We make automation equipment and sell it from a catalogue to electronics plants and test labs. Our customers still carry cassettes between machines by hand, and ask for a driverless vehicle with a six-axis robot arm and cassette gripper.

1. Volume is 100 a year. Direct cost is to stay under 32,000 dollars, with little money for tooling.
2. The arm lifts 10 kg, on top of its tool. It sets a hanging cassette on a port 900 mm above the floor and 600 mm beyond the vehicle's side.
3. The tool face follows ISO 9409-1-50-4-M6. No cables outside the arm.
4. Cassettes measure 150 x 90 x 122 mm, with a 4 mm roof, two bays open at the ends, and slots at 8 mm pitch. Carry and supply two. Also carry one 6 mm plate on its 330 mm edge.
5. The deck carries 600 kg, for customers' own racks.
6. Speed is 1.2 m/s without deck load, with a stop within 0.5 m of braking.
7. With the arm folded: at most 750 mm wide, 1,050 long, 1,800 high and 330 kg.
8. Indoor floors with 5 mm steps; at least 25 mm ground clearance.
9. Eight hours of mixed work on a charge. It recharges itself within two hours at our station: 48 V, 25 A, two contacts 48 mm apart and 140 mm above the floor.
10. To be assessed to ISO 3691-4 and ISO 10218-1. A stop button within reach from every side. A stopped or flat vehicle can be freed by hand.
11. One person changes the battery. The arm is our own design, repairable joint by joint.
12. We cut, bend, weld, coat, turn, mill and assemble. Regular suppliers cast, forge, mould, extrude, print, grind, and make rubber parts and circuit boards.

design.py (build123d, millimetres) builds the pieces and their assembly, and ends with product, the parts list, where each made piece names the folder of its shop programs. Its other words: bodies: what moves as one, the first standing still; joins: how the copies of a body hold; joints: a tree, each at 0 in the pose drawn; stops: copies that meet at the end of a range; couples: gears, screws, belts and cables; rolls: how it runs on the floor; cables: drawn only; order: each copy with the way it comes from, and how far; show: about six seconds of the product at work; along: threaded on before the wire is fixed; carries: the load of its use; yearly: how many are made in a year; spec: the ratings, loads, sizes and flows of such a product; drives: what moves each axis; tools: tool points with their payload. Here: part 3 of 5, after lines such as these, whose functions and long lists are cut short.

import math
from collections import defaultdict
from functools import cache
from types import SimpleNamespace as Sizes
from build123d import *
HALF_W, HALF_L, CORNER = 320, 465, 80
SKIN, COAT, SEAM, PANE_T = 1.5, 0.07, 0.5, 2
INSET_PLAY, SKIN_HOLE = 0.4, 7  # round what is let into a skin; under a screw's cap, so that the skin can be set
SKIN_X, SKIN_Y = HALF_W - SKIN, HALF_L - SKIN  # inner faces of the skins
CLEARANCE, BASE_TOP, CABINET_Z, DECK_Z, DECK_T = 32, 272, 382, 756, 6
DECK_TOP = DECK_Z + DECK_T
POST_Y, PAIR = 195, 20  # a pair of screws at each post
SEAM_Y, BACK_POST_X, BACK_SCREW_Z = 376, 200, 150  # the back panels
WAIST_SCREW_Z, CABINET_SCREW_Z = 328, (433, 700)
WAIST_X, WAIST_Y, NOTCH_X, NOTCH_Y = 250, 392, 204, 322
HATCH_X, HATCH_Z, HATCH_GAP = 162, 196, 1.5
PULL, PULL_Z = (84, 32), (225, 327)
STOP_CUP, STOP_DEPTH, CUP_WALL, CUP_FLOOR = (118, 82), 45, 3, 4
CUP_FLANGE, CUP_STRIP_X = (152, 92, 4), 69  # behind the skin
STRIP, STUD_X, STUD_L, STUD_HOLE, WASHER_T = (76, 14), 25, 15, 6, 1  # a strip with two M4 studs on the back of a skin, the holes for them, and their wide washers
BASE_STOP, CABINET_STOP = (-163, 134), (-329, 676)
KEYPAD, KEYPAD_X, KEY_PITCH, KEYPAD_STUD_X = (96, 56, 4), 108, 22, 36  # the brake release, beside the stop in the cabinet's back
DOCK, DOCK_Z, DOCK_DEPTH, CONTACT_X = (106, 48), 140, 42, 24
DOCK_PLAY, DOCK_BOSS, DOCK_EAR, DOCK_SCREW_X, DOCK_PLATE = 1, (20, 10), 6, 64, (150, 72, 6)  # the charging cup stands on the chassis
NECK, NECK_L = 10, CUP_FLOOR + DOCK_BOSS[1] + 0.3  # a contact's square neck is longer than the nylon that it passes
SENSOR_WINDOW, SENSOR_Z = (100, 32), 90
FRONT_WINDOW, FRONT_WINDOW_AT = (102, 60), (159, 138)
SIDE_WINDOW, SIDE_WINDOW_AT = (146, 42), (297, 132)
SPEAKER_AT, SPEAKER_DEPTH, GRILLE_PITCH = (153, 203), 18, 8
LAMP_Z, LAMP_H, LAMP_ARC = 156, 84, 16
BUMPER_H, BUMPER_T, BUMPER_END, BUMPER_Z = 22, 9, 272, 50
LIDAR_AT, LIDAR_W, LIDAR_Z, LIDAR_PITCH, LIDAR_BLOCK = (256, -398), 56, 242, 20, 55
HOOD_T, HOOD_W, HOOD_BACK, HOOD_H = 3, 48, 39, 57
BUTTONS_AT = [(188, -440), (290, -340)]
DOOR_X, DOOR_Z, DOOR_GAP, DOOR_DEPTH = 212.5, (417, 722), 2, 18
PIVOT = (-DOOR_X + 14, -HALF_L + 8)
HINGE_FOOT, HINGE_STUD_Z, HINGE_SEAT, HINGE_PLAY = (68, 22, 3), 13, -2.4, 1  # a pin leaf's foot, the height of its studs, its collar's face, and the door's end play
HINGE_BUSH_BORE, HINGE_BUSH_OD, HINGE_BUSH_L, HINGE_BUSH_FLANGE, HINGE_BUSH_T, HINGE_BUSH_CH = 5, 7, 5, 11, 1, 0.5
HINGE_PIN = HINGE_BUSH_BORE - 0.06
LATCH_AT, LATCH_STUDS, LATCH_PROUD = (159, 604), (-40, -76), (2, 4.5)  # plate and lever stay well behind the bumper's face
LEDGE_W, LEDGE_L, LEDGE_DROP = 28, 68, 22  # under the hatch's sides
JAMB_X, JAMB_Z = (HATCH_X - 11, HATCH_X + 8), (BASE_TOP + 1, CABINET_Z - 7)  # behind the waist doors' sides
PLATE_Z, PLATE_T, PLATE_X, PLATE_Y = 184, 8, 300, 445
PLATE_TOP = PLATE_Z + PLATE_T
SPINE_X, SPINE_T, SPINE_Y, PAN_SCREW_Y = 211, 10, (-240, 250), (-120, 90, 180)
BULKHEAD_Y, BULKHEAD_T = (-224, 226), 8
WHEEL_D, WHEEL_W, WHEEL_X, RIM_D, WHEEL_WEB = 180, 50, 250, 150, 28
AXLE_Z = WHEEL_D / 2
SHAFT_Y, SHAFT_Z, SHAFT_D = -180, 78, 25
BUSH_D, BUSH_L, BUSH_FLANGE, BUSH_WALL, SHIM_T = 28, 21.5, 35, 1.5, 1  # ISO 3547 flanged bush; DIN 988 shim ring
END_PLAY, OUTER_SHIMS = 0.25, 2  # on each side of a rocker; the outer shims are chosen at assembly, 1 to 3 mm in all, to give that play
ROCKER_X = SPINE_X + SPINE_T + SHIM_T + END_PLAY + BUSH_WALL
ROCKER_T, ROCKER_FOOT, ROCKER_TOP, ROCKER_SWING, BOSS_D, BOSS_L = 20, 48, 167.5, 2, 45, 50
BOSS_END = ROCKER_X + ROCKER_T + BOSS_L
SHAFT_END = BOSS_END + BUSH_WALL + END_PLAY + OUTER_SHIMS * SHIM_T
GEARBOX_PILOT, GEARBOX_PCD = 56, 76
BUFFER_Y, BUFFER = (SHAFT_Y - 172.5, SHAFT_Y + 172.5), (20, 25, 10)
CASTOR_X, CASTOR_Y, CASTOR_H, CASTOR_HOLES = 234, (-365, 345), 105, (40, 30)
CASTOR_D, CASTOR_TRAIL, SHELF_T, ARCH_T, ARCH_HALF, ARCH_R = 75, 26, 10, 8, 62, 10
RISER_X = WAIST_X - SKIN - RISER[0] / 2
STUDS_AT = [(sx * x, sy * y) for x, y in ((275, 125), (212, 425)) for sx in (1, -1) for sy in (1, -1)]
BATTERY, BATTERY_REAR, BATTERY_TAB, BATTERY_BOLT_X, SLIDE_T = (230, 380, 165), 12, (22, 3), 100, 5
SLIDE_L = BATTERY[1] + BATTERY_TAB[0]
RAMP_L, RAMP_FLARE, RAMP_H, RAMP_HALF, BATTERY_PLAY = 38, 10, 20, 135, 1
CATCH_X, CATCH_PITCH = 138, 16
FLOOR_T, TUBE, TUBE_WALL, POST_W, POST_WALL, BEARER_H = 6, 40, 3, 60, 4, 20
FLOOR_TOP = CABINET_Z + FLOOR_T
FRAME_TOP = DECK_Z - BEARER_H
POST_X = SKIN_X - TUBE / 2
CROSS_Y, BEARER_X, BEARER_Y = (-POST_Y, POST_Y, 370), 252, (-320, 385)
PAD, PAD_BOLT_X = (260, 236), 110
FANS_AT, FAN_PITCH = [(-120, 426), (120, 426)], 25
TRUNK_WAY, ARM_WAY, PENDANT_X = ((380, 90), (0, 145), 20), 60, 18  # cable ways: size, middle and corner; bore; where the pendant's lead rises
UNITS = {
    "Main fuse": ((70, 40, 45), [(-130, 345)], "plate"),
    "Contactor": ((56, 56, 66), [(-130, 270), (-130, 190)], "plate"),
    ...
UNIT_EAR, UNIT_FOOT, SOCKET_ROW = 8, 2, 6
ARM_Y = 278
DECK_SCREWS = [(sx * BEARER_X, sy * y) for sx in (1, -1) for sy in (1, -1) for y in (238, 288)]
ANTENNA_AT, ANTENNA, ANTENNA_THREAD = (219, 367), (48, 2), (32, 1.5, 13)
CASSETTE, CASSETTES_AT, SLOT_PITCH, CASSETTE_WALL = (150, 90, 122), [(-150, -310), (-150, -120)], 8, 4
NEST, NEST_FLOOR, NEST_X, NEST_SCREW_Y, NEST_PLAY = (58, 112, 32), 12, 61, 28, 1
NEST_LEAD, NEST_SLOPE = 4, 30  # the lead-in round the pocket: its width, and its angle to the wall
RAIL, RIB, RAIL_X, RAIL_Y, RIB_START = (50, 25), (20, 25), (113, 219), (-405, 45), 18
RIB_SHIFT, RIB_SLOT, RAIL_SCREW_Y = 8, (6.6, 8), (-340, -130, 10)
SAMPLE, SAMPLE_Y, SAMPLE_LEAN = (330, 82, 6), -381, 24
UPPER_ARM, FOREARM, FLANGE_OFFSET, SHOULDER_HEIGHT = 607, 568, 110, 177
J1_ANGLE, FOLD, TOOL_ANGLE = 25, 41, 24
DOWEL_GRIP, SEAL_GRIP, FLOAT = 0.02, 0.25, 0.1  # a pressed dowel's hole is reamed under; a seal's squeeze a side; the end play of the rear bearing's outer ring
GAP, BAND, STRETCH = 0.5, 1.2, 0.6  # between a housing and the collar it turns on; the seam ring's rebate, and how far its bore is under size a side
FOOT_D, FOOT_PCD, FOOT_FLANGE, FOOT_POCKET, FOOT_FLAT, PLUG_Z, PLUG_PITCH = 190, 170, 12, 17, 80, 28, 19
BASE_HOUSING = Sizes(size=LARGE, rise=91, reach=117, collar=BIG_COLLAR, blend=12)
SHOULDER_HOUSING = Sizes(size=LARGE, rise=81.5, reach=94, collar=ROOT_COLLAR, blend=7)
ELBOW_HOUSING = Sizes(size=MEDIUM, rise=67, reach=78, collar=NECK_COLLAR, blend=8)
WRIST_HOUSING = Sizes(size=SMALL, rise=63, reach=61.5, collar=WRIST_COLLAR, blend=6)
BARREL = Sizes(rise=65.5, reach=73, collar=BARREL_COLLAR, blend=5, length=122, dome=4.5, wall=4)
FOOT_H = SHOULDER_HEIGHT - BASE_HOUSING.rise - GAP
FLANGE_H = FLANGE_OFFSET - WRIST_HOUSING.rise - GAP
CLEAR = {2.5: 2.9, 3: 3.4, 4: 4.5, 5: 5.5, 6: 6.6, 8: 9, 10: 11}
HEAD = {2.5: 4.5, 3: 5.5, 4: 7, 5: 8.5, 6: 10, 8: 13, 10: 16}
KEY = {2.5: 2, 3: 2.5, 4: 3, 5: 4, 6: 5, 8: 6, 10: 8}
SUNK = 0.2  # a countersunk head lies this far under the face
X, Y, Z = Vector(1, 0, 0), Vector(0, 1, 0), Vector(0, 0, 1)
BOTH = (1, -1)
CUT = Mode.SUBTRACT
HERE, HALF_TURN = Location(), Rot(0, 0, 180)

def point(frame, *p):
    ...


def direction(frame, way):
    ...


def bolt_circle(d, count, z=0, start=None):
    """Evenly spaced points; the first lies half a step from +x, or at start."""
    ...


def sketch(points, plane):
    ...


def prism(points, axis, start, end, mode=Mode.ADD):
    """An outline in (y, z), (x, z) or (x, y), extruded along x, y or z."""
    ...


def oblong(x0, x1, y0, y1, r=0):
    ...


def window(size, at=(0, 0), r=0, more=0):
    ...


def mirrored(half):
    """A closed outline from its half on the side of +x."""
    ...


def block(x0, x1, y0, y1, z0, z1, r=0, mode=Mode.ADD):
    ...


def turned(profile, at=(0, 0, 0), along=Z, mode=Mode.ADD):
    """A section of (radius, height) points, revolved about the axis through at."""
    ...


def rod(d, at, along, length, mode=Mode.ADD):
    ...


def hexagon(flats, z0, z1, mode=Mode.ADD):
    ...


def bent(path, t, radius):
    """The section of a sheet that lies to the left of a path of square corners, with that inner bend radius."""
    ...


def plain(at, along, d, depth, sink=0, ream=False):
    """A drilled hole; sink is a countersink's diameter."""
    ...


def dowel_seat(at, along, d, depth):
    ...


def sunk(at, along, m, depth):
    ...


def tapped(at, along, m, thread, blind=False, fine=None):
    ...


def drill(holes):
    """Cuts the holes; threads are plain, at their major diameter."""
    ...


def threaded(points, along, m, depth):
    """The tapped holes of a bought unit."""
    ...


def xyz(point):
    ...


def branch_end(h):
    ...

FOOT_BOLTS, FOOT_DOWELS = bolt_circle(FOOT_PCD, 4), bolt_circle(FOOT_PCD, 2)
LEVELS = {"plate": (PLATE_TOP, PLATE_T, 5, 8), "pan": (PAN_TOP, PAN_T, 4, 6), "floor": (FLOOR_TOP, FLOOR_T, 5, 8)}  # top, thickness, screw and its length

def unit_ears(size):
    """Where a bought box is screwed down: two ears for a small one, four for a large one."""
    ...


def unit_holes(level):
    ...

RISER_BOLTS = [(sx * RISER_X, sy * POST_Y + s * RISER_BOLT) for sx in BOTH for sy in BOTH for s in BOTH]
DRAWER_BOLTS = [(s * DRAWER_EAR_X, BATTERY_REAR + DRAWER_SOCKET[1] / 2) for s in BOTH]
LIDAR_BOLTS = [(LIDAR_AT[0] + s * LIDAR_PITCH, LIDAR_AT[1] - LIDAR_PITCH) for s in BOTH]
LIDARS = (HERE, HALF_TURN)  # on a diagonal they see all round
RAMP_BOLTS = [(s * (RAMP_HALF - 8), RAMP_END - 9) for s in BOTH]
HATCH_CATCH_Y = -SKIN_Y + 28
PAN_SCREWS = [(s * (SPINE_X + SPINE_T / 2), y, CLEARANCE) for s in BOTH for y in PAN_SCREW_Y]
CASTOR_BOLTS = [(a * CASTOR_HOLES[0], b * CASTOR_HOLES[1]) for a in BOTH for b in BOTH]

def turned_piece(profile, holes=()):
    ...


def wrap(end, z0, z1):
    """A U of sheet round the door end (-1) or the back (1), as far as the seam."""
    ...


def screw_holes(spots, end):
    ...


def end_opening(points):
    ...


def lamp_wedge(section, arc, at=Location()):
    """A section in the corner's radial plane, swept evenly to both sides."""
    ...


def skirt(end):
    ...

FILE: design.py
@cache
def make_front_skirt():
    grille = [Vector()] + [p for k in range(1, 5) for p in bolt_circle(2 * k * GRILLE_PITCH, 6 * k)]
    with BuildPart() as part:
        skirt(-1)
        end_opening([(-HATCH_X, BASE_TOP), (-HATCH_X, HATCH_Z, 2), (HATCH_X, HATCH_Z, 2), (HATCH_X, BASE_TOP)])
        end_opening(window(STOP_CUP, BASE_STOP, 7))
        end_opening(window(DOCK, (0, DOCK_Z), 3))
        end_opening(window(SENSOR_WINDOW, (0, SENSOR_Z), 15))
        end_opening(window(FRONT_WINDOW, FRONT_WINDOW_AT, 2))
        prism(window(SIDE_WINDOW, SIDE_WINDOW_AT, 2), "x", SKIN_X, HALF_W, CUT)
        drill([plain((HALF_W, SPEAKER_AT[0] + p.X, SPEAKER_AT[1] + p.Y), -X, 3, SKIN) for p in grille])
    return part.part


@cache
def make_rear_skirt():
    with BuildPart() as part:
        skirt(1)
    return part.part


@cache
def make_base_top():
    x, y, r = SKIN_X - SEAM, SKIN_Y - SEAM, CORNER - SKIN - SEAM
    inside = [(190, WAIST_Y - 14, 10), (190, 232, 4), (WAIST_X - 0.8, 232), (WAIST_X - 0.8, -232), (190, -232, 4), (190, 14 - WAIST_Y, 10), (HATCH_X, 14 - WAIST_Y, 4)]
    with BuildPart() as part:
        prism(mirrored(inside + [(HATCH_X, -y), (x, -y, r), (x, y, r)]), "z", BASE_TOP - SKIN, BASE_TOP)
        for s in BOTH:
            prism(window((LIDAR_W, LIDAR_W), (s * LIDAR_AT[0], s * LIDAR_AT[1]), 9, 1), "z", BASE_TOP - SKIN, BASE_TOP, CUT)
        drill([plain((*p, BASE_TOP), -Z, 12.2, SKIN) for p in BUTTONS_AT])
    return part.part


@cache
def make_lidar_guard():
    """A hood over the lidar, drawn about its axis; the upright stands where the waist blocks the scan anyway."""
    with BuildPart() as part:
        prism(bent([(-HOOD_BACK, BASE_TOP), (-HOOD_BACK, BASE_TOP + HOOD_H), (HOOD_W / 2, BASE_TOP + HOOD_H)], HOOD_T, HOOD_T), "y", -HOOD_W / 2, HOOD_W / 2)
    return part.part


@cache
def make_hatch():
    x = HATCH_X - HATCH_GAP
    with BuildPart() as part:
        prism(bent([(-WAIST_Y - 1, BASE_TOP), (-HALF_L, BASE_TOP), (-HALF_L, HATCH_Z + HATCH_GAP)], SKIN, SKIN), "x", -x, x)
        end_opening(window(PULL, (0, PULL_Z[0]), 2))
    return part.part


@cache
def make_hatch_ledge():
    """Half of it is welded under the base top; the hatch's flange lies on the other half, and its face shuts against the leg."""
    top = BASE_TOP - SKIN
    with BuildPart() as part:
        prism(bent([(LEDGE_L - SKIN_Y, top), (-SKIN_Y, top), (-SKIN_Y, top - LEDGE_DROP)], SKIN, SKIN), "x", -LEDGE_W / 2, LEDGE_W / 2)
    return part.part


@cache
def make_door_jamb():
    """Spot-welded behind a flange of the waist; a waist door lies against it from sill to head."""
    with BuildPart() as part:
        prism(oblong(*JAMB_X, *JAMB_Z, 2), "y", -SKIN / 2, SKIN / 2)
    return part.part

@cache
def make_waist_door():
    with BuildPart() as part:
        prism(oblong(HATCH_GAP - HATCH_X, HATCH_X - HATCH_GAP, BASE_TOP + 0.5, CABINET_Z - 0.5, 1), "y", -WAIST_Y, SKIN - WAIST_Y)
        prism(window(PULL, (0, PULL_Z[1]), 2), "y", -WAIST_Y, SKIN - WAIST_Y, CUT)
    return part.part


@cache
def make_waist_side():
    """Its notches leave the lidars their view."""
    half = [(WAIST_X, NOTCH_Y), (NOTCH_X, NOTCH_Y), (NOTCH_X, WAIST_Y), (HATCH_X, WAIST_Y)]
    with BuildPart() as part:
        prism(bent([(x, -y) for x, y in half[::-1]] + half, SKIN, SKIN), "z", BASE_TOP + SEAM, CABINET_Z - SEAM)
        prism(window((6, 24), (174, 320), 2.5), "y", -WAIST_Y, SKIN - WAIST_Y, CUT)
        prism(window((6, 14), (236, 330), 2.5), "y", -NOTCH_Y, SKIN - NOTCH_Y, CUT)
        drill([plain((WAIST_X, a * POST_Y + b * PAIR, WAIST_SCREW_Z), -X, SKIN_HOLE, SKIN) for a in BOTH for b in BOTH])
    return part.part


POSTS = [*[Rot(0, 0, turn) * Pos(POST_X, s * POST_Y, 0) for turn in (0, 180) for s in BOTH], *[Rot(0, 0, 90) * Pos(SKIN_Y - TUBE / 2, s * BACK_POST_X, 0) for s in BOTH]]
CABINET_SCREWS = [(point(at, TUBE / 2 + SKIN, s * PAIR, z), direction(at, X)) for at in POSTS for s in BOTH for z in CABINET_SCREW_Z]


@cache
def make_cabinet_front():
    with BuildPart() as part:
        wrap(-1, CABINET_Z, DECK_Z - 1)
        screw_holes(CABINET_SCREWS, -1)
        end_opening(oblong(-DOOR_X, DOOR_X, *DOOR_Z, 1))
        for s in BOTH:
            prism(window(STOP_CUP[::-1], CABINET_STOP, 7), "x", s * SKIN_X, s * HALF_W, CUT)
    return part.part


@cache
def make_cabinet_back():
    with BuildPart() as part:
        wrap(1, CABINET_Z, DECK_Z - 1)
        screw_holes(CABINET_SCREWS, 1)
        prism(window(STOP_CUP[::-1], (0, CABINET_STOP[1]), 7), "y", SKIN_Y, HALF_L, CUT)
        drill([plain((KEYPAD_X + dx, HALF_L, CABINET_STOP[1]), -Y, d, SKIN) for dx, d in ((0, 11), *[(s * KEYPAD_STUD_X, CLEAR[4]) for s in BOTH])])
    return part.part


@cache
def make_door():
    x, back = DOOR_X - DOOR_GAP, DOOR_DEPTH - HALF_L
    with BuildPart() as part:
        prism(bent([(-x, back), (-x, -HALF_L), (x, -HALF_L), (x, back)], SKIN, SKIN), "z", DOOR_Z[0] + DOOR_GAP, DOOR_Z[1] - DOOR_GAP)
        drill([plain((LATCH_AT[0], -HALF_L, LATCH_AT[1] + dz), Y, d, SKIN) for dz, d in ((0, 20), *[(dz, CLEAR[4]) for dz in LATCH_STUDS])])
    return part.part


@cache
def make_door_keeper():
    """The door shuts against its face, and the latch's tongue catches behind it."""
    back = DOOR_DEPTH - HALF_L
    with BuildPart() as part:
        prism(bent([(DOOR_X - 14, back), (DOOR_X + 4, back), (DOOR_X + 4, -SKIN_Y), (DOOR_X + 24, -SKIN_Y)], SKIN, SKIN), "z", LATCH_AT[1] - 50, LATCH_AT[1] + 50)
    return part.part


HINGE_BACK, EYE_TOP = -SKIN_Y - PIVOT[1], HINGE_SEAT - HINGE_BUSH_T


def make_hinge_pin_leaf():
    """The screw-on half of a concealed pivot hinge; its axis is z, and z = 0 is the edge of the opening.
    It slides on two studs in open slots: that sets the door, and with the nuts slack it draws the pin and frees the door."""
    (width, height, t), back = HINGE_FOOT, HINGE_BACK + SKIN
    with BuildPart() as part:
        prism(oblong(-width / 2, width / 2, 1, 1 + height, 2), "y", back, back + t)
        block(-7, 7, back, 6, 1, 12, 1)
        turned([(0, -10), (HINGE_PIN / 2, -10, -0.8), (HINGE_PIN / 2, HINGE_SEAT), (4.5, HINGE_SEAT), (4.5, 1), (0, 1)])
        for s in BOTH:
            prism(oblong(s * STUD_X - STUD_HOLE / 2, s * STUD_X + STUD_HOLE / 2, -5, HINGE_STUD_Z + 5, 2.5), "y", back, back + t, CUT)
    return part.part


def make_hinge_eye_leaf():
    with BuildPart() as part:
        block(-8, 8, HINGE_BACK, 6, -18, EYE_TOP, 1)
        drill([plain((0, 0, -18), Z, HINGE_BUSH_OD - DOWEL_GRIP, 16)])
    return part.part


def make_hinge_bush():
    """Pressed into an eye after coating, down to its flange on z = 0; the lower one carries the door."""
    with BuildPart() as bush:
        with Locations((0, 0, HINGE_BUSH_T - HINGE_BUSH_L)):
            Cylinder(HINGE_BUSH_OD / 2, HINGE_BUSH_L, align=(Align.CENTER, Align.CENTER, Align.MIN))
        chamfer(bush.edges().filter_by(GeomType.CIRCLE).sort_by(Axis.Z)[0], HINGE_BUSH_CH, HINGE_BUSH_CH * math.tan(math.radians(30)), reference=bush.faces().filter_by(GeomType.CYLINDER)[0])
        Cylinder(HINGE_BUSH_FLANGE / 2, HINGE_BUSH_T, align=(Align.CENTER, Align.CENTER, Align.MIN))
        Cylinder(HINGE_BUSH_BORE / 2, 3 * HINGE_BUSH_L, mode=Mode.SUBTRACT)
        rims = bush.edges().filter_by(GeomType.CIRCLE)
        chamfer(rims.group_by(Axis.Z)[-1].sort_by(SortBy.RADIUS)[0], 0.3 * HINGE_BUSH_T)
        fillet(rims.group_by(Axis.Z)[-1].sort_by(SortBy.RADIUS)[-1], 0.2 * HINGE_BUSH_T)
    return bush.part


@cache
def make_stud_strip():
    """Takes two clinch studs, and is then spot-welded on each side of both to the back of a skin, which lies on z = 0; so no stud's head marks the face."""
    with BuildPart() as part:
        prism(window(STRIP, r=2), "z", 0, SKIN)
        drill([plain((s * STUD_X, 0, 0), Z, 4, SKIN) for s in BOTH])
    return part.part


def make_skin_stud():
    return turned_piece([(0, 0), (2, 0), (2, STUD_L, -0.48), (0, STUD_L)])


def make_washer(bore, d, t):
    return turned_piece(oblong(bore / 2, d / 2, 0, t))


def make_lock_nut():
    with BuildPart() as part:
        hexagon(7, 0, 3.2)
        turned([(0, 3.2), (3.3, 3.2), (3.3, 5, -0.5), (0, 5)])
        rod(4, (0, 0, 0), Z, 5, CUT)
    return part.part


LATCH_TIP, TONGUE_T, LATCH_STUD_L = DOOR_DEPTH + SKIN + SEAM, 4, 8
LATCH_BUTTON, LATCH_BUTTON_Z = (22, 12), -78
LEVER_HOLES = threaded([(0, LATCH_TIP + 2.5, 0)], -Y, 5, 10)


def make_latch_body():
    """A flat lever latch with a rounded rim; its release button stands in a well under the lever. y = 0 is the door's face."""
    with BuildPart() as part:
        prism(oblong(-19, 19, -91, 21, 7), "y", -LATCH_PROUD[0], 0)
        fillet(part.faces().sort_by(Axis.Y)[0].edges(), 1.5)
        prism(window(LATCH_BUTTON, (0, LATCH_BUTTON_Z), 4, 2), "y", -LATCH_PROUD[0], -0.8, CUT)
        prism(window(LATCH_BUTTON, (0, LATCH_BUTTON_Z), 3), "y", -LATCH_PROUD[0] - 1, 0)
        rod(19.8, (0, 0, 0), Y, LATCH_TIP - 0.1)
        for dz in LATCH_STUDS:
            rod(4, (0, 0, dz), Y, LATCH_STUD_L)
        drill([plain((0, -LATCH_PROUD[0], 0), Y, 12.1, 30)])
    return part.part


def make_latch_lever():
    back = LATCH_PROUD[0] + 0.05
    with BuildPart() as part:
        prism(oblong(-13, 13, -68, 15, 5), "y", -LATCH_PROUD[1], -back)
        fillet(part.faces().sort_by(Axis.Y)[0].edges(), 1.5)
        rod(12, (0, -back, 0), Y, back + LATCH_TIP)
        prism(window((8, 8)), "y", LATCH_TIP, LATCH_TIP + 2.5)
        drill(LEVER_HOLES)
    return part.part


def make_latch_tongue():
    with BuildPart() as part:
        prism(oblong(-11, 54, -10, 10, 6), "y", LATCH_TIP, LATCH_TIP + TONGUE_T)
        for s in BOTH:  # lead-ins that draw the door shut
            prism([(LATCH_TIP, s * 5), (LATCH_TIP, s * 10), (LATCH_TIP + 1.5, s * 10)], "x", 30, 54, CUT)
        prism(window((8.05, 8.05)), "y", LATCH_TIP, LATCH_TIP + 2.6, CUT)
        drill([plain((0, LATCH_TIP, 0), Y, CLEAR[5], TONGUE_T)])
    return part.part


def cup(size, depth, r, play):
    """A pocket that lines an opening in a skin; z = 0 is the skin's face, and +z is outward."""
    prism(window(size, r=r - play, more=-play), "z", -depth - CUP_FLOOR, 0)
    prism(window(size, r=max(r - CUP_WALL, 1), more=-CUP_WALL - play + INSET_PLAY), "z", -depth, 0, CUT)


@cache
def make_stop_cup():
    """Its flange is held behind the skin by the four studs of two strips, whose nuts are drawn to 0.8 N m on wide washers."""
    with BuildPart() as part:
        prism(window(CUP_FLANGE, r=8), "z", -2 * SKIN - CUP_FLANGE[2], -2 * SKIN)
        cup(STOP_CUP, STOP_DEPTH, 7, INSET_PLAY)
        drill([plain((0, 0, -STOP_DEPTH), -Z, 22.4, CUP_FLOOR)])  # IEC 60947-5-1 panel hole
        drill([plain((a * CUP_STRIP_X, b * STUD_X, -2 * SKIN), -Z, STUD_HOLE, CUP_FLANGE[2]) for a in BOTH for b in BOTH])
    return part.part


@cache
def make_charging_cup():
    """Its floor lies on the dock plate, and two bosses insulate the contacts where they pass it; the skirt only goes over it."""
    back = -DOCK_DEPTH - CUP_FLOOR
    with BuildPart() as part:
        prism(window((DOCK_PLATE[0] - 4, 24), r=6), "z", back, back + DOCK_EAR)
        cup(DOCK, DOCK_DEPTH, 3, DOCK_PLAY)
        for s in BOTH:
            rod(DOCK_BOSS[0], (s * CONTACT_X, 0, back), -Z, DOCK_BOSS[1])
            prism(window((NECK, NECK), (s * CONTACT_X, 0), more=0.2), "z", back - DOCK_BOSS[1], -DOCK_DEPTH, CUT)
        drill([plain((s * DOCK_SCREW_X, 0, back), Z, CLEAR[5], DOCK_EAR) for s in BOTH])
    return part.part


CONTACT_THREAD, LUG_STACK = 12, Sizes(seat=1.6, spring=1.5)


def make_charging_contact():
    """z = 0 is the cup's floor. The nut draws washer and lug against the end of the neck, which also keeps the stud from turning."""
    with BuildPart() as part:
        turned([(0, -NECK_L - CONTACT_THREAD), (3, -NECK_L - CONTACT_THREAD, -0.5), (3, 0), (11, 0), (11, 4, 2), (0, 4)])
        prism(window((NECK, NECK), r=1), "z", -NECK_L, 0)
    return part.part


LUG_HOLE, LUG_B, LUG_T, LUG_F = 6.4, 12, 1, 13  # a ring terminal's hole, ring, thickness, and the way from its stud to its sleeve
LUG_BARREL, LUG_BARREL_L, LUG_SLEEVE, LUG_SLEEVE_L = 5.6, 6.2, 6.7, 13.5


def make_charging_lug():
    """A crimped ring terminal; its face lies on z = 0, and the wire leaves along +x."""
    with BuildPart() as terminal:
        with BuildSketch():
            Circle(LUG_B / 2)
            with Locations((LUG_F / 2 - 0.1, 0)):
                Rectangle(LUG_F - 0.2, 0.85 * LUG_BARREL)
            Circle(LUG_HOLE / 2, mode=Mode.SUBTRACT)
        extrude(amount=LUG_T)
        with BuildSketch(Plane.YZ.offset(LUG_F - 0.8)):
            with Locations((0, LUG_BARREL / 2)):
                Circle(LUG_BARREL / 2)
                Circle(LUG_BARREL / 2 - LUG_T, mode=Mode.SUBTRACT)
        extrude(amount=LUG_BARREL_L)
    return terminal.part


def make_lug_sleeve():
    with BuildPart() as sleeve:
        with BuildSketch(Plane.YZ.offset(LUG_F)):
            with Locations((0, LUG_BARREL / 2)):
                Circle(LUG_SLEEVE / 2)
                Circle(LUG_BARREL / 2 + 0.03, mode=Mode.SUBTRACT)
        extrude(amount=LUG_SLEEVE_L)
        fillet(sleeve.edges().filter_by(GeomType.CIRCLE).group_by(Axis.X)[-1].sort_by(SortBy.RADIUS)[-1], 0.2)
    return sleeve.part


KEYPAD_STUD_L = 8


def make_release_keypad():
    """One key for the wheels, one for each joint, and one that must be held with them; z = 0 is the skin's face."""
    with BuildPart() as part:
        prism(window(KEYPAD, r=6), "z", 0, KEYPAD[2])
        with Locations(Plane.XY.offset(KEYPAD[2])), GridLocations(KEY_PITCH, KEY_PITCH, 4, 2):
            Cylinder(8, 1, align=(Align.CENTER, Align.CENTER, Align.MIN))
        rod(10, (0, 0, 0), -Z, 12)
        for s in BOTH:
            rod(4, (s * KEYPAD_STUD_X, 0, 0), -Z, KEYPAD_STUD_L)
    return part.part


def make_stop_operator():
    """z = 0 is the panel's face."""
    return turned_piece([(0, -14), (11, -14), (11, 0), (29, 0), (29, 3, 1), (19, 12), (15, 26), (8.05, 26), (8.05, 10), (0, 10)])


def make_stop_head():
    return turned_piece([(0, 14), (8, 14), (8, 30), (20, 30), (20, 42, 5), (0, 45)])


def make_stop_contacts():
    with BuildPart() as part:
        block(-15, 15, -20, 20, -44, -CUP_FLOOR, 3)
        rod(22, (0, 0, -CUP_FLOOR), -Z, 13, CUT)
    return part.part


def make_push_button():
    return turned_piece([(0, -20), (6, -20), (6, 0), (8, 0), (8, 4, -1), (5, 4), (5, 8, 1), (0, 8)])


def make_nut(m, flats, height):
    with BuildPart() as part:
        hexagon(flats, 0, height)
        rod(m, (0, 0, 0), Z, height, CUT)
    return part.part


def make_pull():
    """A recessed pull that snaps into the sheet; z = 0 is the sheet's face. Its barbs spring out behind the sheet and both its coats."""
    wall, grip = PULL[1] / 2 - 0.2, SKIN + 2 * COAT + 0.15
    with BuildPart() as part:
        prism(window(PULL, r=3, more=4.5), "z", 0, 1.5)
        prism(window(PULL, r=2, more=-0.2), "z", -22, 0)
        for s in BOTH:
            prism([(s * wall, -grip), (s * (wall + 0.7), -grip), (s * wall, -7)], "x", -20, 20)
        prism(window(PULL, r=1, more=-1.4), "z", -20.8, 1.5, CUT)
    return part.part


def make_catch():
    """A magnetic catch that stands on z = 0, with its poles at y = -28."""
    with BuildPart() as part:
        block(-11, 11, -28, 6, 0, 18, 1)
        block(-CATCH_PITCH - 5, CATCH_PITCH + 5, -6, 6, 0, 2, 2)
        drill([plain((s * CATCH_PITCH, 0, 0), Z, CLEAR[4], 2) for s in BOTH])
    return part.part


def pane(size, r):
    with BuildPart() as part:
        prism(window(size, r=r - INSET_PLAY, more=-INSET_PLAY), "z", -SKIN, PANE_T - SKIN)
    return part.part


@cache
def make_sensor_window():
    return pane(SENSOR_WINDOW, 15)


@cache
def make_front_window():
    return pane(FRONT_WINDOW, 2)


@cache
def make_side_window():
    return pane(SIDE_WINDOW, 2)


def make_module(size, depth):
    """A sensor or display that is bonded behind its window."""
    with BuildPart() as part:
        prism(window(size, r=3, more=3.5), "z", -SKIN - 3, -SKIN)
        prism(window(size, r=3, more=-3), "z", -SKIN - depth, -SKIN - 3)
    return part.part


def make_speaker():
    return turned_piece([(0, -SPEAKER_DEPTH), (16, -SPEAKER_DEPTH), (16, -12), (33, -5), (38, -5), (38, -SKIN), (34.5, -SKIN), (12, -10), (0, -8)])


def make_lamp():
    with BuildPart() as part:
        add(lamp_wedge(oblong(CORNER - 11, CORNER - SKIN, -LAMP_H / 2 - 5, LAMP_H / 2 + 5), LAMP_ARC + 8))
        half = LAMP_H / 2 - INSET_PLAY
        add(lamp_wedge([(CORNER - 2, -half), (CORNER + 5, -half, 3), (CORNER + 5, half, 3), (CORNER - 2, half)], LAMP_ARC - 1))
    return part.part


def make_bumper():
    path = [(HALF_W, -BUMPER_END), (HALF_W, -HALF_L), (-HALF_W, -HALF_L), (-HALF_W, -BUMPER_END)]
    with BuildPart() as part:
        prism(bent(path, BUMPER_T, CORNER), "z", BUMPER_Z - BUMPER_H / 2, BUMPER_Z + BUMPER_H / 2)
        outer = lambda p: math.hypot(max(abs(p.X) - HALF_W + CORNER, 0), max(abs(p.Y) - HALF_L + CORNER, 0)) > CORNER + BUMPER_T - 0.1
        fillet([e for e in part.edges() if outer(e @ 0.5) and abs((e % 0.5).Z) < 0.1], BUMPER_T - 2)
        rod(7, (0, -HALF_L, BUMPER_Z), Y, 8)  # the sleeve that takes its lead through the skirt
    return part.part


STUD_D, STUD_HOLES = 12, [tapped((0, 0, PLATE_TOP), Z, 6, 12, True)]


@cache
def make_weld_stud():
    with BuildPart() as part:
        rod(STUD_D, (0, 0, PLATE_TOP), Z, BASE_TOP - SKIN - PLATE_TOP)
        drill(STUD_HOLES)
    return part.part


# ================================================================ cabinet frame
WAIST_CATCH_Y = WAIST_Y - SKIN - 28
FLOOR_HOLES = [*unit_holes("floor"), *[tapped((a * CATCH_X + b * CATCH_PITCH, s * WAIST_CATCH_Y, CABINET_Z), Z, 4, FLOOR_T) for a in BOTH for b in BOTH for s in BOTH],
               *[tapped((x + s * FAN_PITCH, y + s * FAN_PITCH, FLOOR_TOP), -Z, 4, FLOOR_T) for x, y in FANS_AT for s in BOTH]]


@cache
def make_cabinet_floor():
    with BuildPart() as part:
        prism(window((2 * SKIN_X, 2 * SKIN_Y), r=CORNER - SKIN - SEAM, more=-SEAM), "z", CABINET_Z, FLOOR_TOP)
        prism(window(*TRUNK_WAY), "z", CABINET_Z, FLOOR_TOP, CUT)
        for unit, size in (("Arm controller", (310, 210)), ("Vision computer", (160, 88)), ("Network switch", (80, 56))):  # each box covers its window
            prism(window(size, UNITS[unit][1][0], 20), "z", CABINET_Z, FLOOR_TOP, CUT)
        for k in range(-7, 8):  # air inlet
            prism(window((8, 40), (20 * k, -422), 3.5), "z", CABINET_Z, FLOOR_TOP, CUT)
        for x, y in FANS_AT:  # finger guards
            for k in range(-2, 3):
                prism(window((7, 52 - 6 * k * k), (x + 11 * k, y), 3), "z", CABINET_Z, FLOOR_TOP, CUT)
        drill([plain((x, y, CABINET_Z), Z, CLEAR[10], FLOOR_T) for x, y in RISER_BOLTS] + FLOOR_HOLES)
    return part.part


def make_edge_trim():
    """A rubber channel round the trunk's way."""
    size, at, r = TRUNK_WAY
    with BuildPart() as part:
        prism(window(size, at, r), "z", CABINET_Z, FLOOR_TOP)
        for z in (CABINET_Z - 2, FLOOR_TOP):
            prism(window(size, at, r + 3, 3), "z", z, z + 2)
        prism(window(size, at, r - 2, -2), "z", CABINET_Z - 2, FLOOR_TOP + 2, CUT)
    return part.part


TUBE_R = 1  # inside a corner


def tube(size, axis, start, end, holes=(), wall=TUBE_WALL):
    with BuildPart() as part:
        prism(window(size, r=TUBE_R + wall), axis, start, end)
        prism(window(size, r=TUBE_R, more=-wall), axis, start, end, CUT)
        if holes:
            drill(holes)
    return part.part


CROSS_HALF = POST_X - TUBE / 2
POST_HOLES = [tapped((TUBE / 2, s * PAIR, z), -X, 4, POST_WALL) for s in BOTH for z in CABINET_SCREW_Z]
# the pad's screws bear on the upper wall; head and key pass the lower one
CROSS_HOLES = [plain((s * PAD_BOLT_X, 0, up * TUBE / 2), -Z * up, d, TUBE_WALL) for s in BOTH for up, d in ((1, CLEAR[8]), (-1, HEAD[8] + 2))]
BEARER_HOLES = [tapped((0, y, BEARER_H / 2), -Z, 5, 9, True) for x, y in DECK_SCREWS if x > 0]


@cache
def make_post():
    return tube((TUBE, POST_W), "z", FLOOR_TOP, FRAME_TOP, POST_HOLES, POST_WALL)


@cache
def make_rear_post():
    return tube((TUBE, TUBE), "z", FLOOR_TOP, FRAME_TOP - TUBE)


@cache
def make_cross_member():
    return tube((TUBE, TUBE), "x", -CROSS_HALF, CROSS_HALF, CROSS_HOLES)


@cache
def make_deck_bearer():
    with BuildPart() as part:
        prism(window((BEARER_H, BEARER_H)), "y", *BEARER_Y)
        drill(BEARER_HOLES)
    return part.part


ARM_AT = Vector(0, ARM_Y, 0)
PAD_Y = sum(CROSS_Y[1:]) / 2
PAD_BOLTS = [(s * PAD_BOLT_X, y) for s in BOTH for y in CROSS_Y[1:]]
PAD_HOLES = [*[tapped(ARM_AT + p + Z * DECK_Z, -Z, 8, BEARER_H) for p in FOOT_BOLTS], *[dowel_seat(ARM_AT + p + Z * DECK_Z, -Z, 8, 12) for p in FOOT_DOWELS],
             *[tapped((x, y, DECK_Z), -Z, 8, BEARER_H) for x, y in PAD_BOLTS]]


@cache
def make_arm_pad():
    with BuildPart() as part:
        prism(window(PAD, (0, PAD_Y), 12), "z", FRAME_TOP, DECK_Z)
        drill([plain(ARM_AT + Z * FRAME_TOP, Z, ARM_WAY, BEARER_H), *PAD_HOLES])
    return part.part


def make_cable_entry():
    """A slit rubber plug in the arm pad, which grips the arm's cables; its collar lies on z = 0."""
    r = ARM_WAY / 2 + 0.8
    with BuildPart() as part:
        turned([(0, -3), (r + 4, -3), (r + 4, 0), (r, 0), (r, 14, -2), (0, 14)])
        drill([plain((0, 0, -3), Z, 11, 17), plain((PENDANT_X, 0, -3), Z, 6.2, 17)])
    return part.part


def make_fan_guard():
    with BuildPart() as part:
        block(-30, 30, -30, 30, 0, 1, 4)
        for k in range(-2, 3):
            prism(window((7, 52 - 6 * k * k), (11 * k, 0), 3), "z", 0, 1, CUT)
        drill([plain((s * FAN_PITCH, s * FAN_PITCH, 0), Z, CLEAR[4], 1) for s in BOTH])
    return part.part


def make_fan():
    with BuildPart() as part:
        block(-30, 30, -30, 30, 0, 25, 4)
        turned(oblong(13, 27, 3, 25), mode=CUT)
        for p in bolt_circle(40, 6):
            rod(13, p, Z, 3, CUT)
        drill([plain((s * FAN_PITCH, s * FAN_PITCH, 0), Z, CLEAR[4], 25) for s in BOTH])
    return part.part


# ================================================================ deck and fixtures
NESTS = [Pos(x, y, DECK_TOP) * Rot(0, 0, turn) * Pos(NEST_X, 0, 0) for x, y in CASSETTES_AT for turn in (0, 180)]
NEST_SCREWS = [(at * Pos(0, s * NEST_SCREW_Y, 0)).position for at in NESTS for s in BOTH]
RAIL_SCREWS = [Vector(x + RIB_SHIFT, y, DECK_TOP) for x in RAIL_X for y in RAIL_SCREW_Y]
DECK_HOLES = [sunk((x, y, DECK_TOP), -Z, 5, DECK_T) for x, y in DECK_SCREWS]


@cache
def make_deck():
    with BuildPart() as part:
        block(-HALF_W, HALF_W, -HALF_L, HALF_L, DECK_Z, DECK_TOP, CORNER)
        drill([plain((*ANTENNA_AT, DECK_TOP), -Z, ANTENNA_THREAD[0] + 0.5, DECK_T), plain(ARM_AT + Z * DECK_TOP, -Z, ARM_WAY, DECK_T), *DECK_HOLES,
               *[plain(ARM_AT + p + Z * DECK_TOP, -Z, CLEAR[8], DECK_T) for p in FOOT_BOLTS + FOOT_DOWELS], *[plain(p, -Z, CLEAR[6], DECK_T) for p in NEST_SCREWS + RAIL_SCREWS]])
    return part.part


def make_antenna():
    """Let into the deck, which is its ground plane and lies on z = 0; only its flat radome stands out."""
    (d, height), (m, _, length) = ANTENNA, ANTENNA_THREAD
    return turned_piece([(0, -length), (m / 2, -length, -1), (m / 2, 0), (d / 2, 0), (d / 2, height, 1.5), (0, height)])


NEST_POCKET = (CASSETTE[0] / 2 + NEST_PLAY - NEST_X, CASSETTE[1] / 2 + NEST_PLAY)  # its wall in x, and half its length
NEST_RELIEFS = [(NEST_POCKET[0] - 2, s * (NEST_POCKET[1] - 2)) for s in BOTH]
NEST_LEAD_H = NEST_LEAD / math.tan(math.radians(NEST_SLOPE))
NEST_HOLES = [tapped((0, s * NEST_SCREW_Y, 0), Z, 6, NEST_FLOOR) for s in BOTH]


@cache
def make_nest_block():
    with BuildPart() as part:
        prism(window(NEST, r=3), "z", 0, NEST[2])
        block(-NEST[0], NEST_POCKET[0], -NEST_POCKET[1], NEST_POCKET[1], NEST_FLOOR, NEST[2], mode=CUT)
        loft([sketch(oblong(-NEST[0], NEST_POCKET[0] + more, -NEST_POCKET[1] - more, NEST_POCKET[1] + more, 1 + more), Plane.XY.offset(z))
              for more, z in ((0, NEST[2] - NEST_LEAD_H), (NEST_LEAD, NEST[2]))], mode=CUT)
        drill([*[plain((x, y, NEST_FLOOR), Z, 10, NEST[2]) for x, y in NEST_RELIEFS], *NEST_HOLES])
    return part.part


def comb(x, way, depth, z0, z1):
    """The outline up a wall at x, with a slot at every pitch."""
    count = int((z1 - z0 - 6) // SLOT_PITCH)
    first = (z0 + z1 - count * SLOT_PITCH) / 2
    return [(x + way * depth * deep, first + SLOT_PITCH * k + dz) for k in range(count) for deep, dz in ((0, 1.5), (1, 1.5), (1, SLOT_PITCH - 1.5), (0, SLOT_PITCH - 1.5))]


def cassette_section():
    """An extruded magazine with two slotted bays: its outline, and the outlines of the bays."""
    half, low, high = CASSETTE[0] / 2, CASSETTE_WALL, CASSETTE[2] - CASSETTE_WALL
    outside = mirrored([(half, 0), *comb(half, -1, 1.5, 18, high), (half, CASSETTE[2])])
    bay = [(7, low), (half - 10, low), *comb(half - 10, 1, 5, low, high), (half - 10, high), (7, high), *comb(7, -1, 5, low, high)[::-1]]
    return outside, [bay, [(-x, z) for x, z in bay]]


@cache
def make_cassette():
    outside, bays = cassette_section()
    with BuildPart() as part:
        prism(outside, "y", -CASSETTE[1] / 2, CASSETTE[1] / 2)
        for bay in bays:
            prism(bay, "y", -CASSETTE[1] / 2, CASSETTE[1] / 2, CUT)
    return part.part


RAIL_HOLES = [plain((RIB_SHIFT, y, 0), Z, CLEAR[6], RAIL[1]) for y in RAIL_SCREW_Y]
RIB_HOLES = [tapped((0, y, 0), Z, 6, 12, True) for y in RAIL_SCREW_Y]
SLOT_Y = (SAMPLE_Y - 0.3, SAMPLE_Y + SAMPLE[0] + 0.3)  # the centres of the slot's round ends


@cache
def make_fixture_rail():
    with BuildPart() as part:
        block(-RAIL[0] / 2, RAIL[0] / 2, *RAIL_Y, 0, RAIL[1])
        drill(RAIL_HOLES)
    return part.part


@cache
def make_fixture_rib():
    with BuildPart() as part:
        block(-RIB[0] / 2, RIB[0] / 2, RAIL_Y[0] + RIB_START, RAIL_Y[1], 0, RIB[1])
        with BuildSketch(Plane.XY.offset(RIB[1])) as slot:  # closed at both ends, it keeps the plate in a stop
            SlotCenterPoint((0, sum(SLOT_Y) / 2), (0, SLOT_Y[1]), RIB_SLOT[0])
        extrude(slot.sketch, amount=-RIB_SLOT[1], mode=CUT)
        drill(RIB_HOLES)
    return part.part


@cache
def make_sample_plate():
    length, height, t = SAMPLE
    lean = lambda y, z, r=0: (y + SAMPLE_LEAN * z / height, z, r)
    with BuildPart() as part:
        prism([(0, 0), (length, 0), (length, 16), lean(length - 14, 16), lean(length - 14, height - 12), lean(length + 4, height - 12), lean(length + 4, height), lean(10, height), lean(10, 16), (0, 16)],
              "x", -t / 2, t / 2)
        for k in range(9):
            y0, y1 = 28 + 32 * k, 28 + 32 * k + (20 if k % 2 else 12)
            prism([lean(y0, 22, 3), lean(y1, 22, 3), lean(y1, height - 12, 3), lean(y0, height - 12, 3)], "x", -t / 2, t / 2, CUT)
    return part.part


# ================================================================ screws: the head bears on z = 0, and the shank points to -z
def screw(head, m, length, top, key):
    with BuildPart() as part:
        turned([(0, -length), (m / 2, -length, -0.1 * m), *head, (0, top)])
        hexagon(key, top - 0.4 * m, top, CUT)
    return part.part


@cache
def make_cap_screw(m, length):
    return screw([(m / 2, 0), (HEAD[m] / 2, 0), (HEAD[m] / 2, m, -0.1 * m)], m, length, m, KEY[m])


@cache
def make_sunk_screw(m, length):
    return screw([(m / 2, -0.62 * m), (1.12 * m, 0)], m, length, 0, {3: 2, 4: 2.5, 5: 3, 6: 4, 8: 5}[m])


@cache
def make_button_screw(m, length):
    return screw([(m / 2, 0), (0.95 * m, 0), (0.95 * m, 0.12 * m), (0.75 * m, 0.38 * m), (0.42 * m, 0.55 * m)], m, length, 0.55 * m, {3: 2, 4: 2.5, 5: 3, 6: 4}[m])


@cache
def make_set_screw(m, length):
    return screw([(m / 2, 0)], m, length, 0, m / 2)


def make_cover_screw():
    return screw([(2, 0), (12, 0), (12, 1), (10, 2)], 4, 6, 2, 2.5)


def make_dowel(d, length):
    return turned_piece([(0, 0), (d / 2, 0, -0.5), (d / 2, length, -0.5), (0, length)])


# ================================================================ where every copy stands, in the order of assembly
places, bodies = defaultdict(list), defaultdict(list, chassis=[])
groups, order, joins, joints, couples, drives, stops = [], [], [], [], [], [], []


def facing(at, way):
    return Plane(at, z_dir=way).location


def place(piece, at=HERE, body="chassis"):
    places[piece].append(at)
    bodies[body].append(f"{piece}-{len(places[piece])}")
    return bodies[body][-1]


def step(steps, copies, way=None, travel=80):
    steps.append({"put": copies, **({"from": xyz(way), "travel": travel} if way is not None else {})})


def put(steps, piece, at=HERE, way=None, travel=80, body="chassis", joined=()):
    """One copy, brought from that way; joined lists (other copy, kind of join)."""
    name = place(piece, at, body)
    step(steps, [name], way, travel)
    joins.extend([name, other, kind] for other, kind in joined)
    return name


def group(name):
    groups.append({"group": name, "steps": []})
    return groups[-1]["steps"]


def fit(steps, name, way, travel):
    """Brings a finished group; it is built before the group that takes it."""
    step(steps, ["@" + name], way, travel)
    built = next(g for g in groups if g["group"] == name)
    taker = next((k for k, g in enumerate(groups) if g["steps"] is steps), None)
    if taker is not None and groups.index(built) > taker:
        groups.append(groups.pop(taker))


def screws(steps, piece, spots, way, frame=HERE, body="chassis", deep=0):
    """Screws whose heads bear at those points and face that way, both in the frame."""
    length = int(piece.rpartition("x")[2]) if piece[-1].isdigit() else 10
    names = [place(piece, frame * facing(p, way), body) for p in spots]
    step(steps, names, direction(frame, way), length + deep + 2)
    return names


def side_screws(steps, piece, spots, way, frame=HERE, body="chassis"):
    """Screws with something behind their heads: they are brought in along x, from the nearer side."""
    for s in BOTH:
        screws(steps, piece, [p for p in spots if s * p[0] > 0], way, frame, body)
        steps[-1]["path"] = [xyz(Vector(steps[-1].pop("from")) * steps[-1].pop("travel")), xyz(direction(frame, X) * s * 150)]


def hinge(name, on, moves, at, axis, **more):
    joints.append({"name": name, "type": "hinge", "on": on, "moves": moves, "at": xyz(at), "axis": xyz(axis), **more})


def on_front(x, z, y=HALF_L):
    return Plane((x, -y, z), x_dir=X, z_dir=-Y).location


def on_side(y, z):
    return Plane((HALF_W, y, z), x_dir=Y, z_dir=X).location


def on_back(x, z):
    return HALF_TURN * on_front(-x, z)


def fit_units(steps, level):
    top, _, m, length = LEVELS[level]
    for name, (size, spots, on) in UNITS.items():
        for x, y in spots if on == level else ():
            put(steps, name, Pos(x, y, top), Z, 60)
            screws(steps, f"Cap screw M{m}x{length}", [(x + dx, y + dy, top + UNIT_FOOT) for dx, dy in unit_ears(size)], Z)


def fit_catch(steps, at):
    name = put(steps, "Magnetic catch", at, direction(at, Z), 20)
    screws(steps, "Cap screw M4x6", [(s * CATCH_PITCH, 0, 2) for s in BOTH], Z, at)
    return name


def fit_castor(steps, name, x, y, on):
    at = Pos(x, y, 0)
    step(steps, [place("Castor plate", at, on), place("Castor fork", at, name + " fork"), place("Castor wheel", at, name + " wheel")], -Z, 40)
    screws(steps, "Cap screw M8x12", [(dx, dy, CASTOR_H - 4) for dx, dy in CASTOR_BOLTS], -Z, at, on)
    hinge(name + " swivel", on, name + " fork", (x, y, CASTOR_H - 12), Z)
    hinge(name + " wheel", name + " fork", name + " wheel", (x, y + CASTOR_TRAIL, CASTOR_D / 2), X)


def fit_shaft_cap(steps, at, body):
    put(steps, "Shaft cap", at, direction(at, Z), 20, body)
    screws(steps, "Sunk screw M8x20", [(0, 0, 5.5 - SUNK)], Z, at, body)


def stud_places(strips, z=0):
    return [at * Pos(s * STUD_X, 0, z) for at in strips for s in BOTH]


def weld_strips(steps, skin, strips):
    """Each is a place on the skin's back, with z away from it."""
    for at in strips:
        name = f"stud strip {len(places['Stud strip']) + 1}"
        own = group(name)
        strip = put(own, "Stud strip", at, joined=[(skin, "weld")])
        for stud in stud_places([at]):
            put(own, "Skin stud", stud, direction(at, -Z), STUD_L + 2, joined=[(strip, "press")])
        fit(steps, name, direction(at, Z), 20)


def stud_nuts(steps, strips, t):
    """Washers and self-locking nuts on the studs of those strips, over a piece of that thickness."""
    for piece, z in (("Wide washer", SKIN + t), ("Lock nut M4", SKIN + t + WASHER_T)):
        step(steps, [place(piece, at) for at in stud_places(strips, z)], direction(strips[0], Z), STUD_L)


def cup_strips(at):
    return [at * Plane((s * CUP_STRIP_X, 0, -SKIN), x_dir=Y, z_dir=-Z).location for s in BOTH]

def fit_stop_button(steps, name, at):
    out, panel = direction(at, Z), at * Pos(0, 0, -STOP_DEPTH)
    put(steps, "Stop cup", at, -out, 30)
    stud_nuts(steps, cup_strips(at), CUP_FLANGE[2])
    pair = [place("Stop operator", panel), place("Stop head", panel, name)]
    step(steps, pair, out, 70)
    put(steps, "Stop contacts", panel, -out, 20)
    joints.append({"name": name, "type": "slide", "on": "chassis", "moves": name, "at": xyz(panel.position), "axis": xyz(-out), "range": [0, 4], "holds_by": pair})
    stops.append({"joint": name, "at": 4, "between": pair})


def fit_window(steps, skin, module, pane_name, at):
    out = direction(at, Z)
    behind = put(steps, module, at, -out, 20, joined=[(skin, "glue")])
    put(steps, pane_name, at, out, 10, joined=[(behind, "glue")])


def cover_screws(spots):
    for out in (X, -X, Y, -Y):
        if those := [p for p, way in spots if way.dot(out) > 0.9]:
            screws(order, "Cover screw", those, out)


# Every screw in a wheel, a castor, a joint or the gripper goes in with medium threadlocker.
# ---- the chassis: MIG fillet welds
plate = put(order, "Chassis plate")
spines = [put(order, "Spine", Pos(s * (SPINE_X + SPINE_T / 2), 0, 0), -Z, joined=[(plate, "weld")]) for s in BOTH]
for y in BULKHEAD_Y:
    put(order, "Bulkhead", Pos(0, y, 0), -Z, 160, joined=[(other, "weld") for other in (plate, *spines)])
put(order, "Dock plate", HERE, -Z, joined=[(plate, "weld")])
for s, spine, turn in zip(BOTH, spines, (HERE, HALF_TURN)):
    put(order, "Castor arch", Pos(s * CASTOR_X, CASTOR_Y[1], 0), -Z, joined=[(plate, "weld"), (spine, "weld")])
    put(order, "Battery slide", Pos(0, BATTERY_REAR - SLIDE_L / 2, 0) * turn, Z, joined=[(plate, "weld")])
for at in POSTS[:4]:
    put(order, "Riser", at * Pos(RISER_X - POST_X, 0, 0), Z)
screws(order, "Cap screw M10x25", [(x, y, PLATE_Z) for x, y in RISER_BOLTS], -Z)
put(order, "Cross shaft", facing((0, SHAFT_Y, SHAFT_Z), X), X, 600)

# ---- rockers with their drives, and the castors
for side, s in (("right", 1), ("left", -1)):
    steps, arm, wheel = group(side + " rocker"), side + " rocker", side + " wheel"
    middle, axle = Pos(s * (ROCKER_X + ROCKER_T / 2), 0, 0), Plane((s * ROCKER_X, 0, AXLE_Z), x_dir=Y * s, z_dir=X * s).location
    rim = axle * Pos(0, 0, WHEEL_X - ROCKER_X)
    rocker = put(steps, "Rocker", middle, body=arm)
    put(steps, "Castor shelf", Pos(s * CASTOR_X, CASTOR_Y[0], 0), -Z, 40, arm, [(rocker, "weld")])
    on_shaft = lambda x, way=1: facing((s * x, SHAFT_Y, SHAFT_Z), X * s * way)
    boss = put(steps, "Rocker boss", on_shaft(ROCKER_X + ROCKER_T), X * s, 20, arm, [(rocker, "weld")])
    put(steps, "Rocker bush", on_shaft(ROCKER_X, -1), -X * s, 30, arm, [(rocker, "press")])
    put(steps, "Rocker bush", on_shaft(BOSS_END), X * s, 30, arm, [(boss, "press")])
    motor = [place("Wheel drive", axle, arm), place("Wheel drive shaft", axle, wheel)]
    step(steps, motor, -X * s, 70)
    screws(steps, "Button screw M6x30", bolt_circle(GEARBOX_PCD, 4, ROCKER_T), Z, axle, arm)
    put(steps, "Key", axle, Y * s, 10, wheel)
    hub = put(steps, "Wheel hub", rim, X * s, 40, wheel)
    put(steps, "Tyre", rim, X * s, 60, wheel, [(hub, "glue")])
    fit_shaft_cap(steps, rim * Pos(0, 0, WHEEL_WEB), wheel)
    fit_castor(steps, side + " front castor", s * CASTOR_X, CASTOR_Y[0], arm)
    for y, end in zip(BUFFER_Y, (-ROCKER_SWING, ROCKER_SWING)):
        stops.append({"joint": arm, "at": end, "between": [rocker, put(order, "Rocker buffer", middle * Pos(0, y, 0), -Z, 20, joined=[(plate, "glue")])]})
    put(order, "Shim ring", on_shaft(SPINE_X + SPINE_T), X * s, 90)
    fit(order, arm, X * s, 300)
    for k in range(OUTER_SHIMS, 0, -1):
        put(order, "Shim ring", on_shaft(SHAFT_END - k * SHIM_T), X * s, 10)
    fit_shaft_cap(order, on_shaft(SHAFT_END), "chassis")
    fit_castor(order, side + " rear castor", s * CASTOR_X, CASTOR_Y[1], "chassis")
    hinge(arm, "chassis", arm, (s * ROCKER_X, SHAFT_Y, SHAFT_Z), X, range=[-ROCKER_SWING, ROCKER_SWING], holds_by="load")  # the floor sets it
    hinge(wheel, arm, wheel, (s * WHEEL_X, 0, AXLE_Z), X)
    drives.append({"joint": wheel, "by": motor, "rated": 43, "peak": 120, "speed": 900, "brake": True})  # 2.39 N m x 20 x 0.9; 1.2 m/s is 764 degrees a second

# ---- the base's electrics
DOCK_AT = on_front(0, DOCK_Z)
put(order, "Charging cup", DOCK_AT, -Y, 30)
ears = [Vector(s * DOCK_SCREW_X, 0, DOCK_EAR - DOCK_DEPTH - CUP_FLOOR) for s in BOTH]
step(order, [place("Wide washer", DOCK_AT * Pos(p)) for p in ears], -Y, 10)
screws(order, "Cap screw M4x14", [p + Z * WASHER_T for p in ears], Z, DOCK_AT)
LUGS = {}
for s in BOTH:
    put(order, "Charging contact", DOCK_AT * Pos(s * CONTACT_X, 0, -DOCK_DEPTH), -Y, 70)
    neck_end = Plane((s * CONTACT_X, DOCK_DEPTH + NECK_L - HALF_L, DOCK_Z), x_dir=X * s, z_dir=Y).location
    LUGS[s] = neck_end * Pos(0, 0, LUG_STACK.seat)
    over_lug = LUGS[s] * Pos(0, 0, LUG_T)
    for names, at in ((["Contact washer"], neck_end), (["Charging lug", "Lug sleeve"], LUGS[s]), (["Spring washer"], over_lug), (["Nut M6"], over_lug * Pos(0, 0, LUG_STACK.spring))):
        step(order, [place(name, at) for name in names], Y, CONTACT_THREAD + 3)
steps = group("belly pan")
put(steps, "Belly pan")
fit_units(steps, "pan")
fit(order, "belly pan", -Z, 120)
screws(order, "Button screw M6x12", PAN_SCREWS, -Z)
fit_units(order, "plate")
put(order, "Battery socket", HERE, Z)
screws(order, "Cap screw M8x12", [(x, y, PLATE_TOP + 4) for x, y in DRAWER_BOLTS], Z)
hatch_catches = [fit_catch(order, Pos(s * CATCH_X, HATCH_CATCH_Y, PLATE_TOP)) for s in BOTH]
put(order, "Battery guide", HERE, Z, 30)
screws(order, "Cap screw M4x30", [(x, y, PLATE_TOP + RAMP_H) for x, y in RAMP_BOLTS], Z)
for turn in LIDARS:
    put(order, "Lidar block", turn, Z)
    put(order, "Lidar", turn, Z)
    screws(order, "Cap screw M5x65", [(x, y, PLATE_Z) for x, y in LIDAR_BOLTS], -Z, turn)
steps = group("base top")
top = put(steps, "Base top")
for x, y in STUDS_AT:  # TIG welds, as on the guards; the ledges are spot-welded
    put(steps, "Weld stud", Pos(x, y, 0), -Z, 20, joined=[(top, "weld")])
for s, turn in zip(BOTH, LIDARS):
    put(steps, "Lidar guard", turn * Pos(*LIDAR_AT, 0) * Rot(0, 0, -45), Z, 20, joined=[(top, "weld")])
    put(steps, "Hatch ledge", Pos(s * HATCH_X, 0, 0), -Z, 20, joined=[(top, "weld")])
for p in BUTTONS_AT:
    put(steps, "Push button", Pos(*p, BASE_TOP), Z, 25)
    put(steps, "Button nut", Pos(*p, BASE_TOP - SKIN - 3), -Z, 25)
fit(order, "base top", Z, 220)
side_screws(order, "Cap screw M6x16", [(x, y, PLATE_Z) for x, y in STUDS_AT if abs(y) < POST_Y], -Z)
screws(order, "Cap screw M6x16", [(x, y, PLATE_Z) for x, y in STUDS_AT if abs(y) > POST_Y], -Z)

# ---- the cabinet's frame: MIG welds
steps = group("cabinet frame")
floor = put(steps, "Cabinet floor")
posts = [put(steps, "Post", at, Z, joined=[(floor, "weld")]) for at in POSTS]
rear_posts = [put(steps, "Rear post", Pos(s * BEARER_X, CROSS_Y[2], 0), Z, joined=[(floor, "weld")]) for s in BOTH]
crosses = [put(steps, "Cross member", Pos(0, y, FRAME_TOP - TUBE / 2), Z, joined=[(other, "weld") for other in held])
           for y, held in zip(CROSS_Y, (posts[1:3], (posts[0], posts[3]), rear_posts))]
for s in BOTH:
    put(steps, "Deck bearer", Pos(s * BEARER_X, 0, FRAME_TOP + BEARER_H / 2), Z, joined=[(other, "weld") for other in crosses])
pad = put(steps, "Arm pad", HERE, Z)
screws(steps, "Cap screw M8x16", [(x, y, FRAME_TOP - TUBE_WALL) for x, y in PAD_BOLTS], -Z, deep=TUBE)
put(steps, "Cable entry", Pos(0, ARM_Y, FRAME_TOP), -Z, 20, joined=[(pad, "press")])
steps.append({"put": [place("Edge trim")], "in_place": "threaded"})
waist_catches = [[fit_catch(steps, turn * Pos(s * CATCH_X, -WAIST_CATCH_Y, CABINET_Z) * Rot(0, 180, 0)) for s in BOTH] for turn in (HERE, HALF_TURN)]
fit(order, "cabinet frame", Z, 100)
screws(order, "Cap screw M10x25", [(x, y, FLOOR_TOP) for x, y in RISER_BOLTS], Z)
fit_units(order, "floor")
for x, y in FANS_AT:
    put(order, "Fan", Pos(x, y, FLOOR_TOP), Z, 40)
    put(order, "Fan guard", Pos(x, y, FLOOR_TOP + 25), Z, 20)
    screws(order, "Cap screw M4x30", [(x + s * FAN_PITCH, y + s * FAN_PITCH, FLOOR_TOP + 26) for s in BOTH], Z)

# ---- the deck with its fixtures, and the arm's foot
steps = group("deck")
put(steps, "Deck")
nests = [put(steps, "Nest block", at, Z, 40) for at in NESTS]
screws(steps, "Button screw M6x16", [p - Z * DECK_T for p in NEST_SCREWS], -Z)
for x in RAIL_X:
    put(steps, "Fixture rail", Pos(x, 0, DECK_TOP), Z, 40)
    rib = put(steps, "Fixture rib", Pos(x + RIB_SHIFT, 0, DECK_TOP + RAIL[1]), Z, 40)
screws(steps, "Cap screw M6x40", [p - Z * DECK_T for p in RAIL_SCREWS], -Z)
put(steps, "Antenna", Pos(*ANTENNA_AT, DECK_TOP), Z, 20)
put(steps, "Antenna nut", facing((*ANTENNA_AT, DECK_Z), -Z), -Z, 12)
fit(order, "deck", Z, 60)
screws(order, "Sunk screw M5x12", [(x, y, DECK_TOP - SUNK) for x, y in DECK_SCREWS], Z)
FOOT = Pos(0, ARM_Y, DECK_TOP)
for p in FOOT_DOWELS:
    put(order, "Dowel 8x26", FOOT * Pos(p - Z * 18), Z, 35, joined=[(pad, "press")])
put(order, "Foot", FOOT, Z, 30)
screws(order, "Cap screw M8x35", [p + Z * FOOT_FLANGE for p in FOOT_BOLTS], Z, FOOT)


# ---- the arm: frames of the six housings, and of the collars that their outputs turn
def on_branch(frame, h):
    return frame * branch_end(h) * Pos(0, 0, GAP)


def behind(frame, angle):
    """The frame of a wrist housing whose branch sits on this joint's output."""
    return frame * Rot(0, 0, angle) * Pos(0, 0, -GAP) * branch_end(WRIST_HOUSING).inverse()


J1 = FOOT * Pos(0, 0, FOOT_H + GAP) * Rot(0, 0, 180 + J1_ANGLE)
J2 = on_branch(J1, BASE_HOUSING) * HALF_TURN
J3 = J2 * Pos(UPPER_ARM, 0, SHOULDER_HOUSING.rise - ELBOW_HOUSING.rise) * HALF_TURN
ELBOW = J3 * Rot(0, 0, FOLD) * Pos(0, 0, -GAP) * Rot(180, 0, 0)
J4 = ELBOW * Pos(FOREARM, 0, BARREL.rise - WRIST_HOUSING.rise) * HALF_TURN
J5 = behind(J4, 90 + FOLD)
J6 = behind(J5, 90)
FLANGE = J6 * Rot(0, 0, TOOL_ANGLE - 90) * Pos(0, 0, -GAP)
TOOL = FLANGE * Pos(0, 0, -FLANGE_H)
AXES = [Sizes(name=name, piece=piece, housing=h, cap=cap_name, at=at, out=out, body=body, other=other) for name, piece, h, cap_name, at, out, body, other in (
    ("base", "Base housing", BASE_HOUSING, "Large cap", J1, FOOT * Pos(0, 0, FOOT_H + GAP), "shoulder", "chassis"),
    ("shoulder", "Shoulder housing", SHOULDER_HOUSING, "Large cap", J2, on_branch(J1, BASE_HOUSING), "upper arm", "shoulder"),
    ("elbow", "Elbow housing", ELBOW_HOUSING, "Elbow cap", J3, J3 * Rot(0, 0, FOLD), "upper arm", "forearm"),
    ("wrist 1", "Wrist housing", WRIST_HOUSING, "Wrist cap", J4, on_branch(J5, WRIST_HOUSING), "forearm", "wrist"),
    ("wrist 2", "Wrist housing", WRIST_HOUSING, "Wrist cap", J5, on_branch(J6, WRIST_HOUSING), "wrist", "hand"),
    ("wrist 3", "Wrist housing", WRIST_HOUSING, "Hand cap", J6, FLANGE * Pos(0, 0, GAP), "hand", "gripper"))]
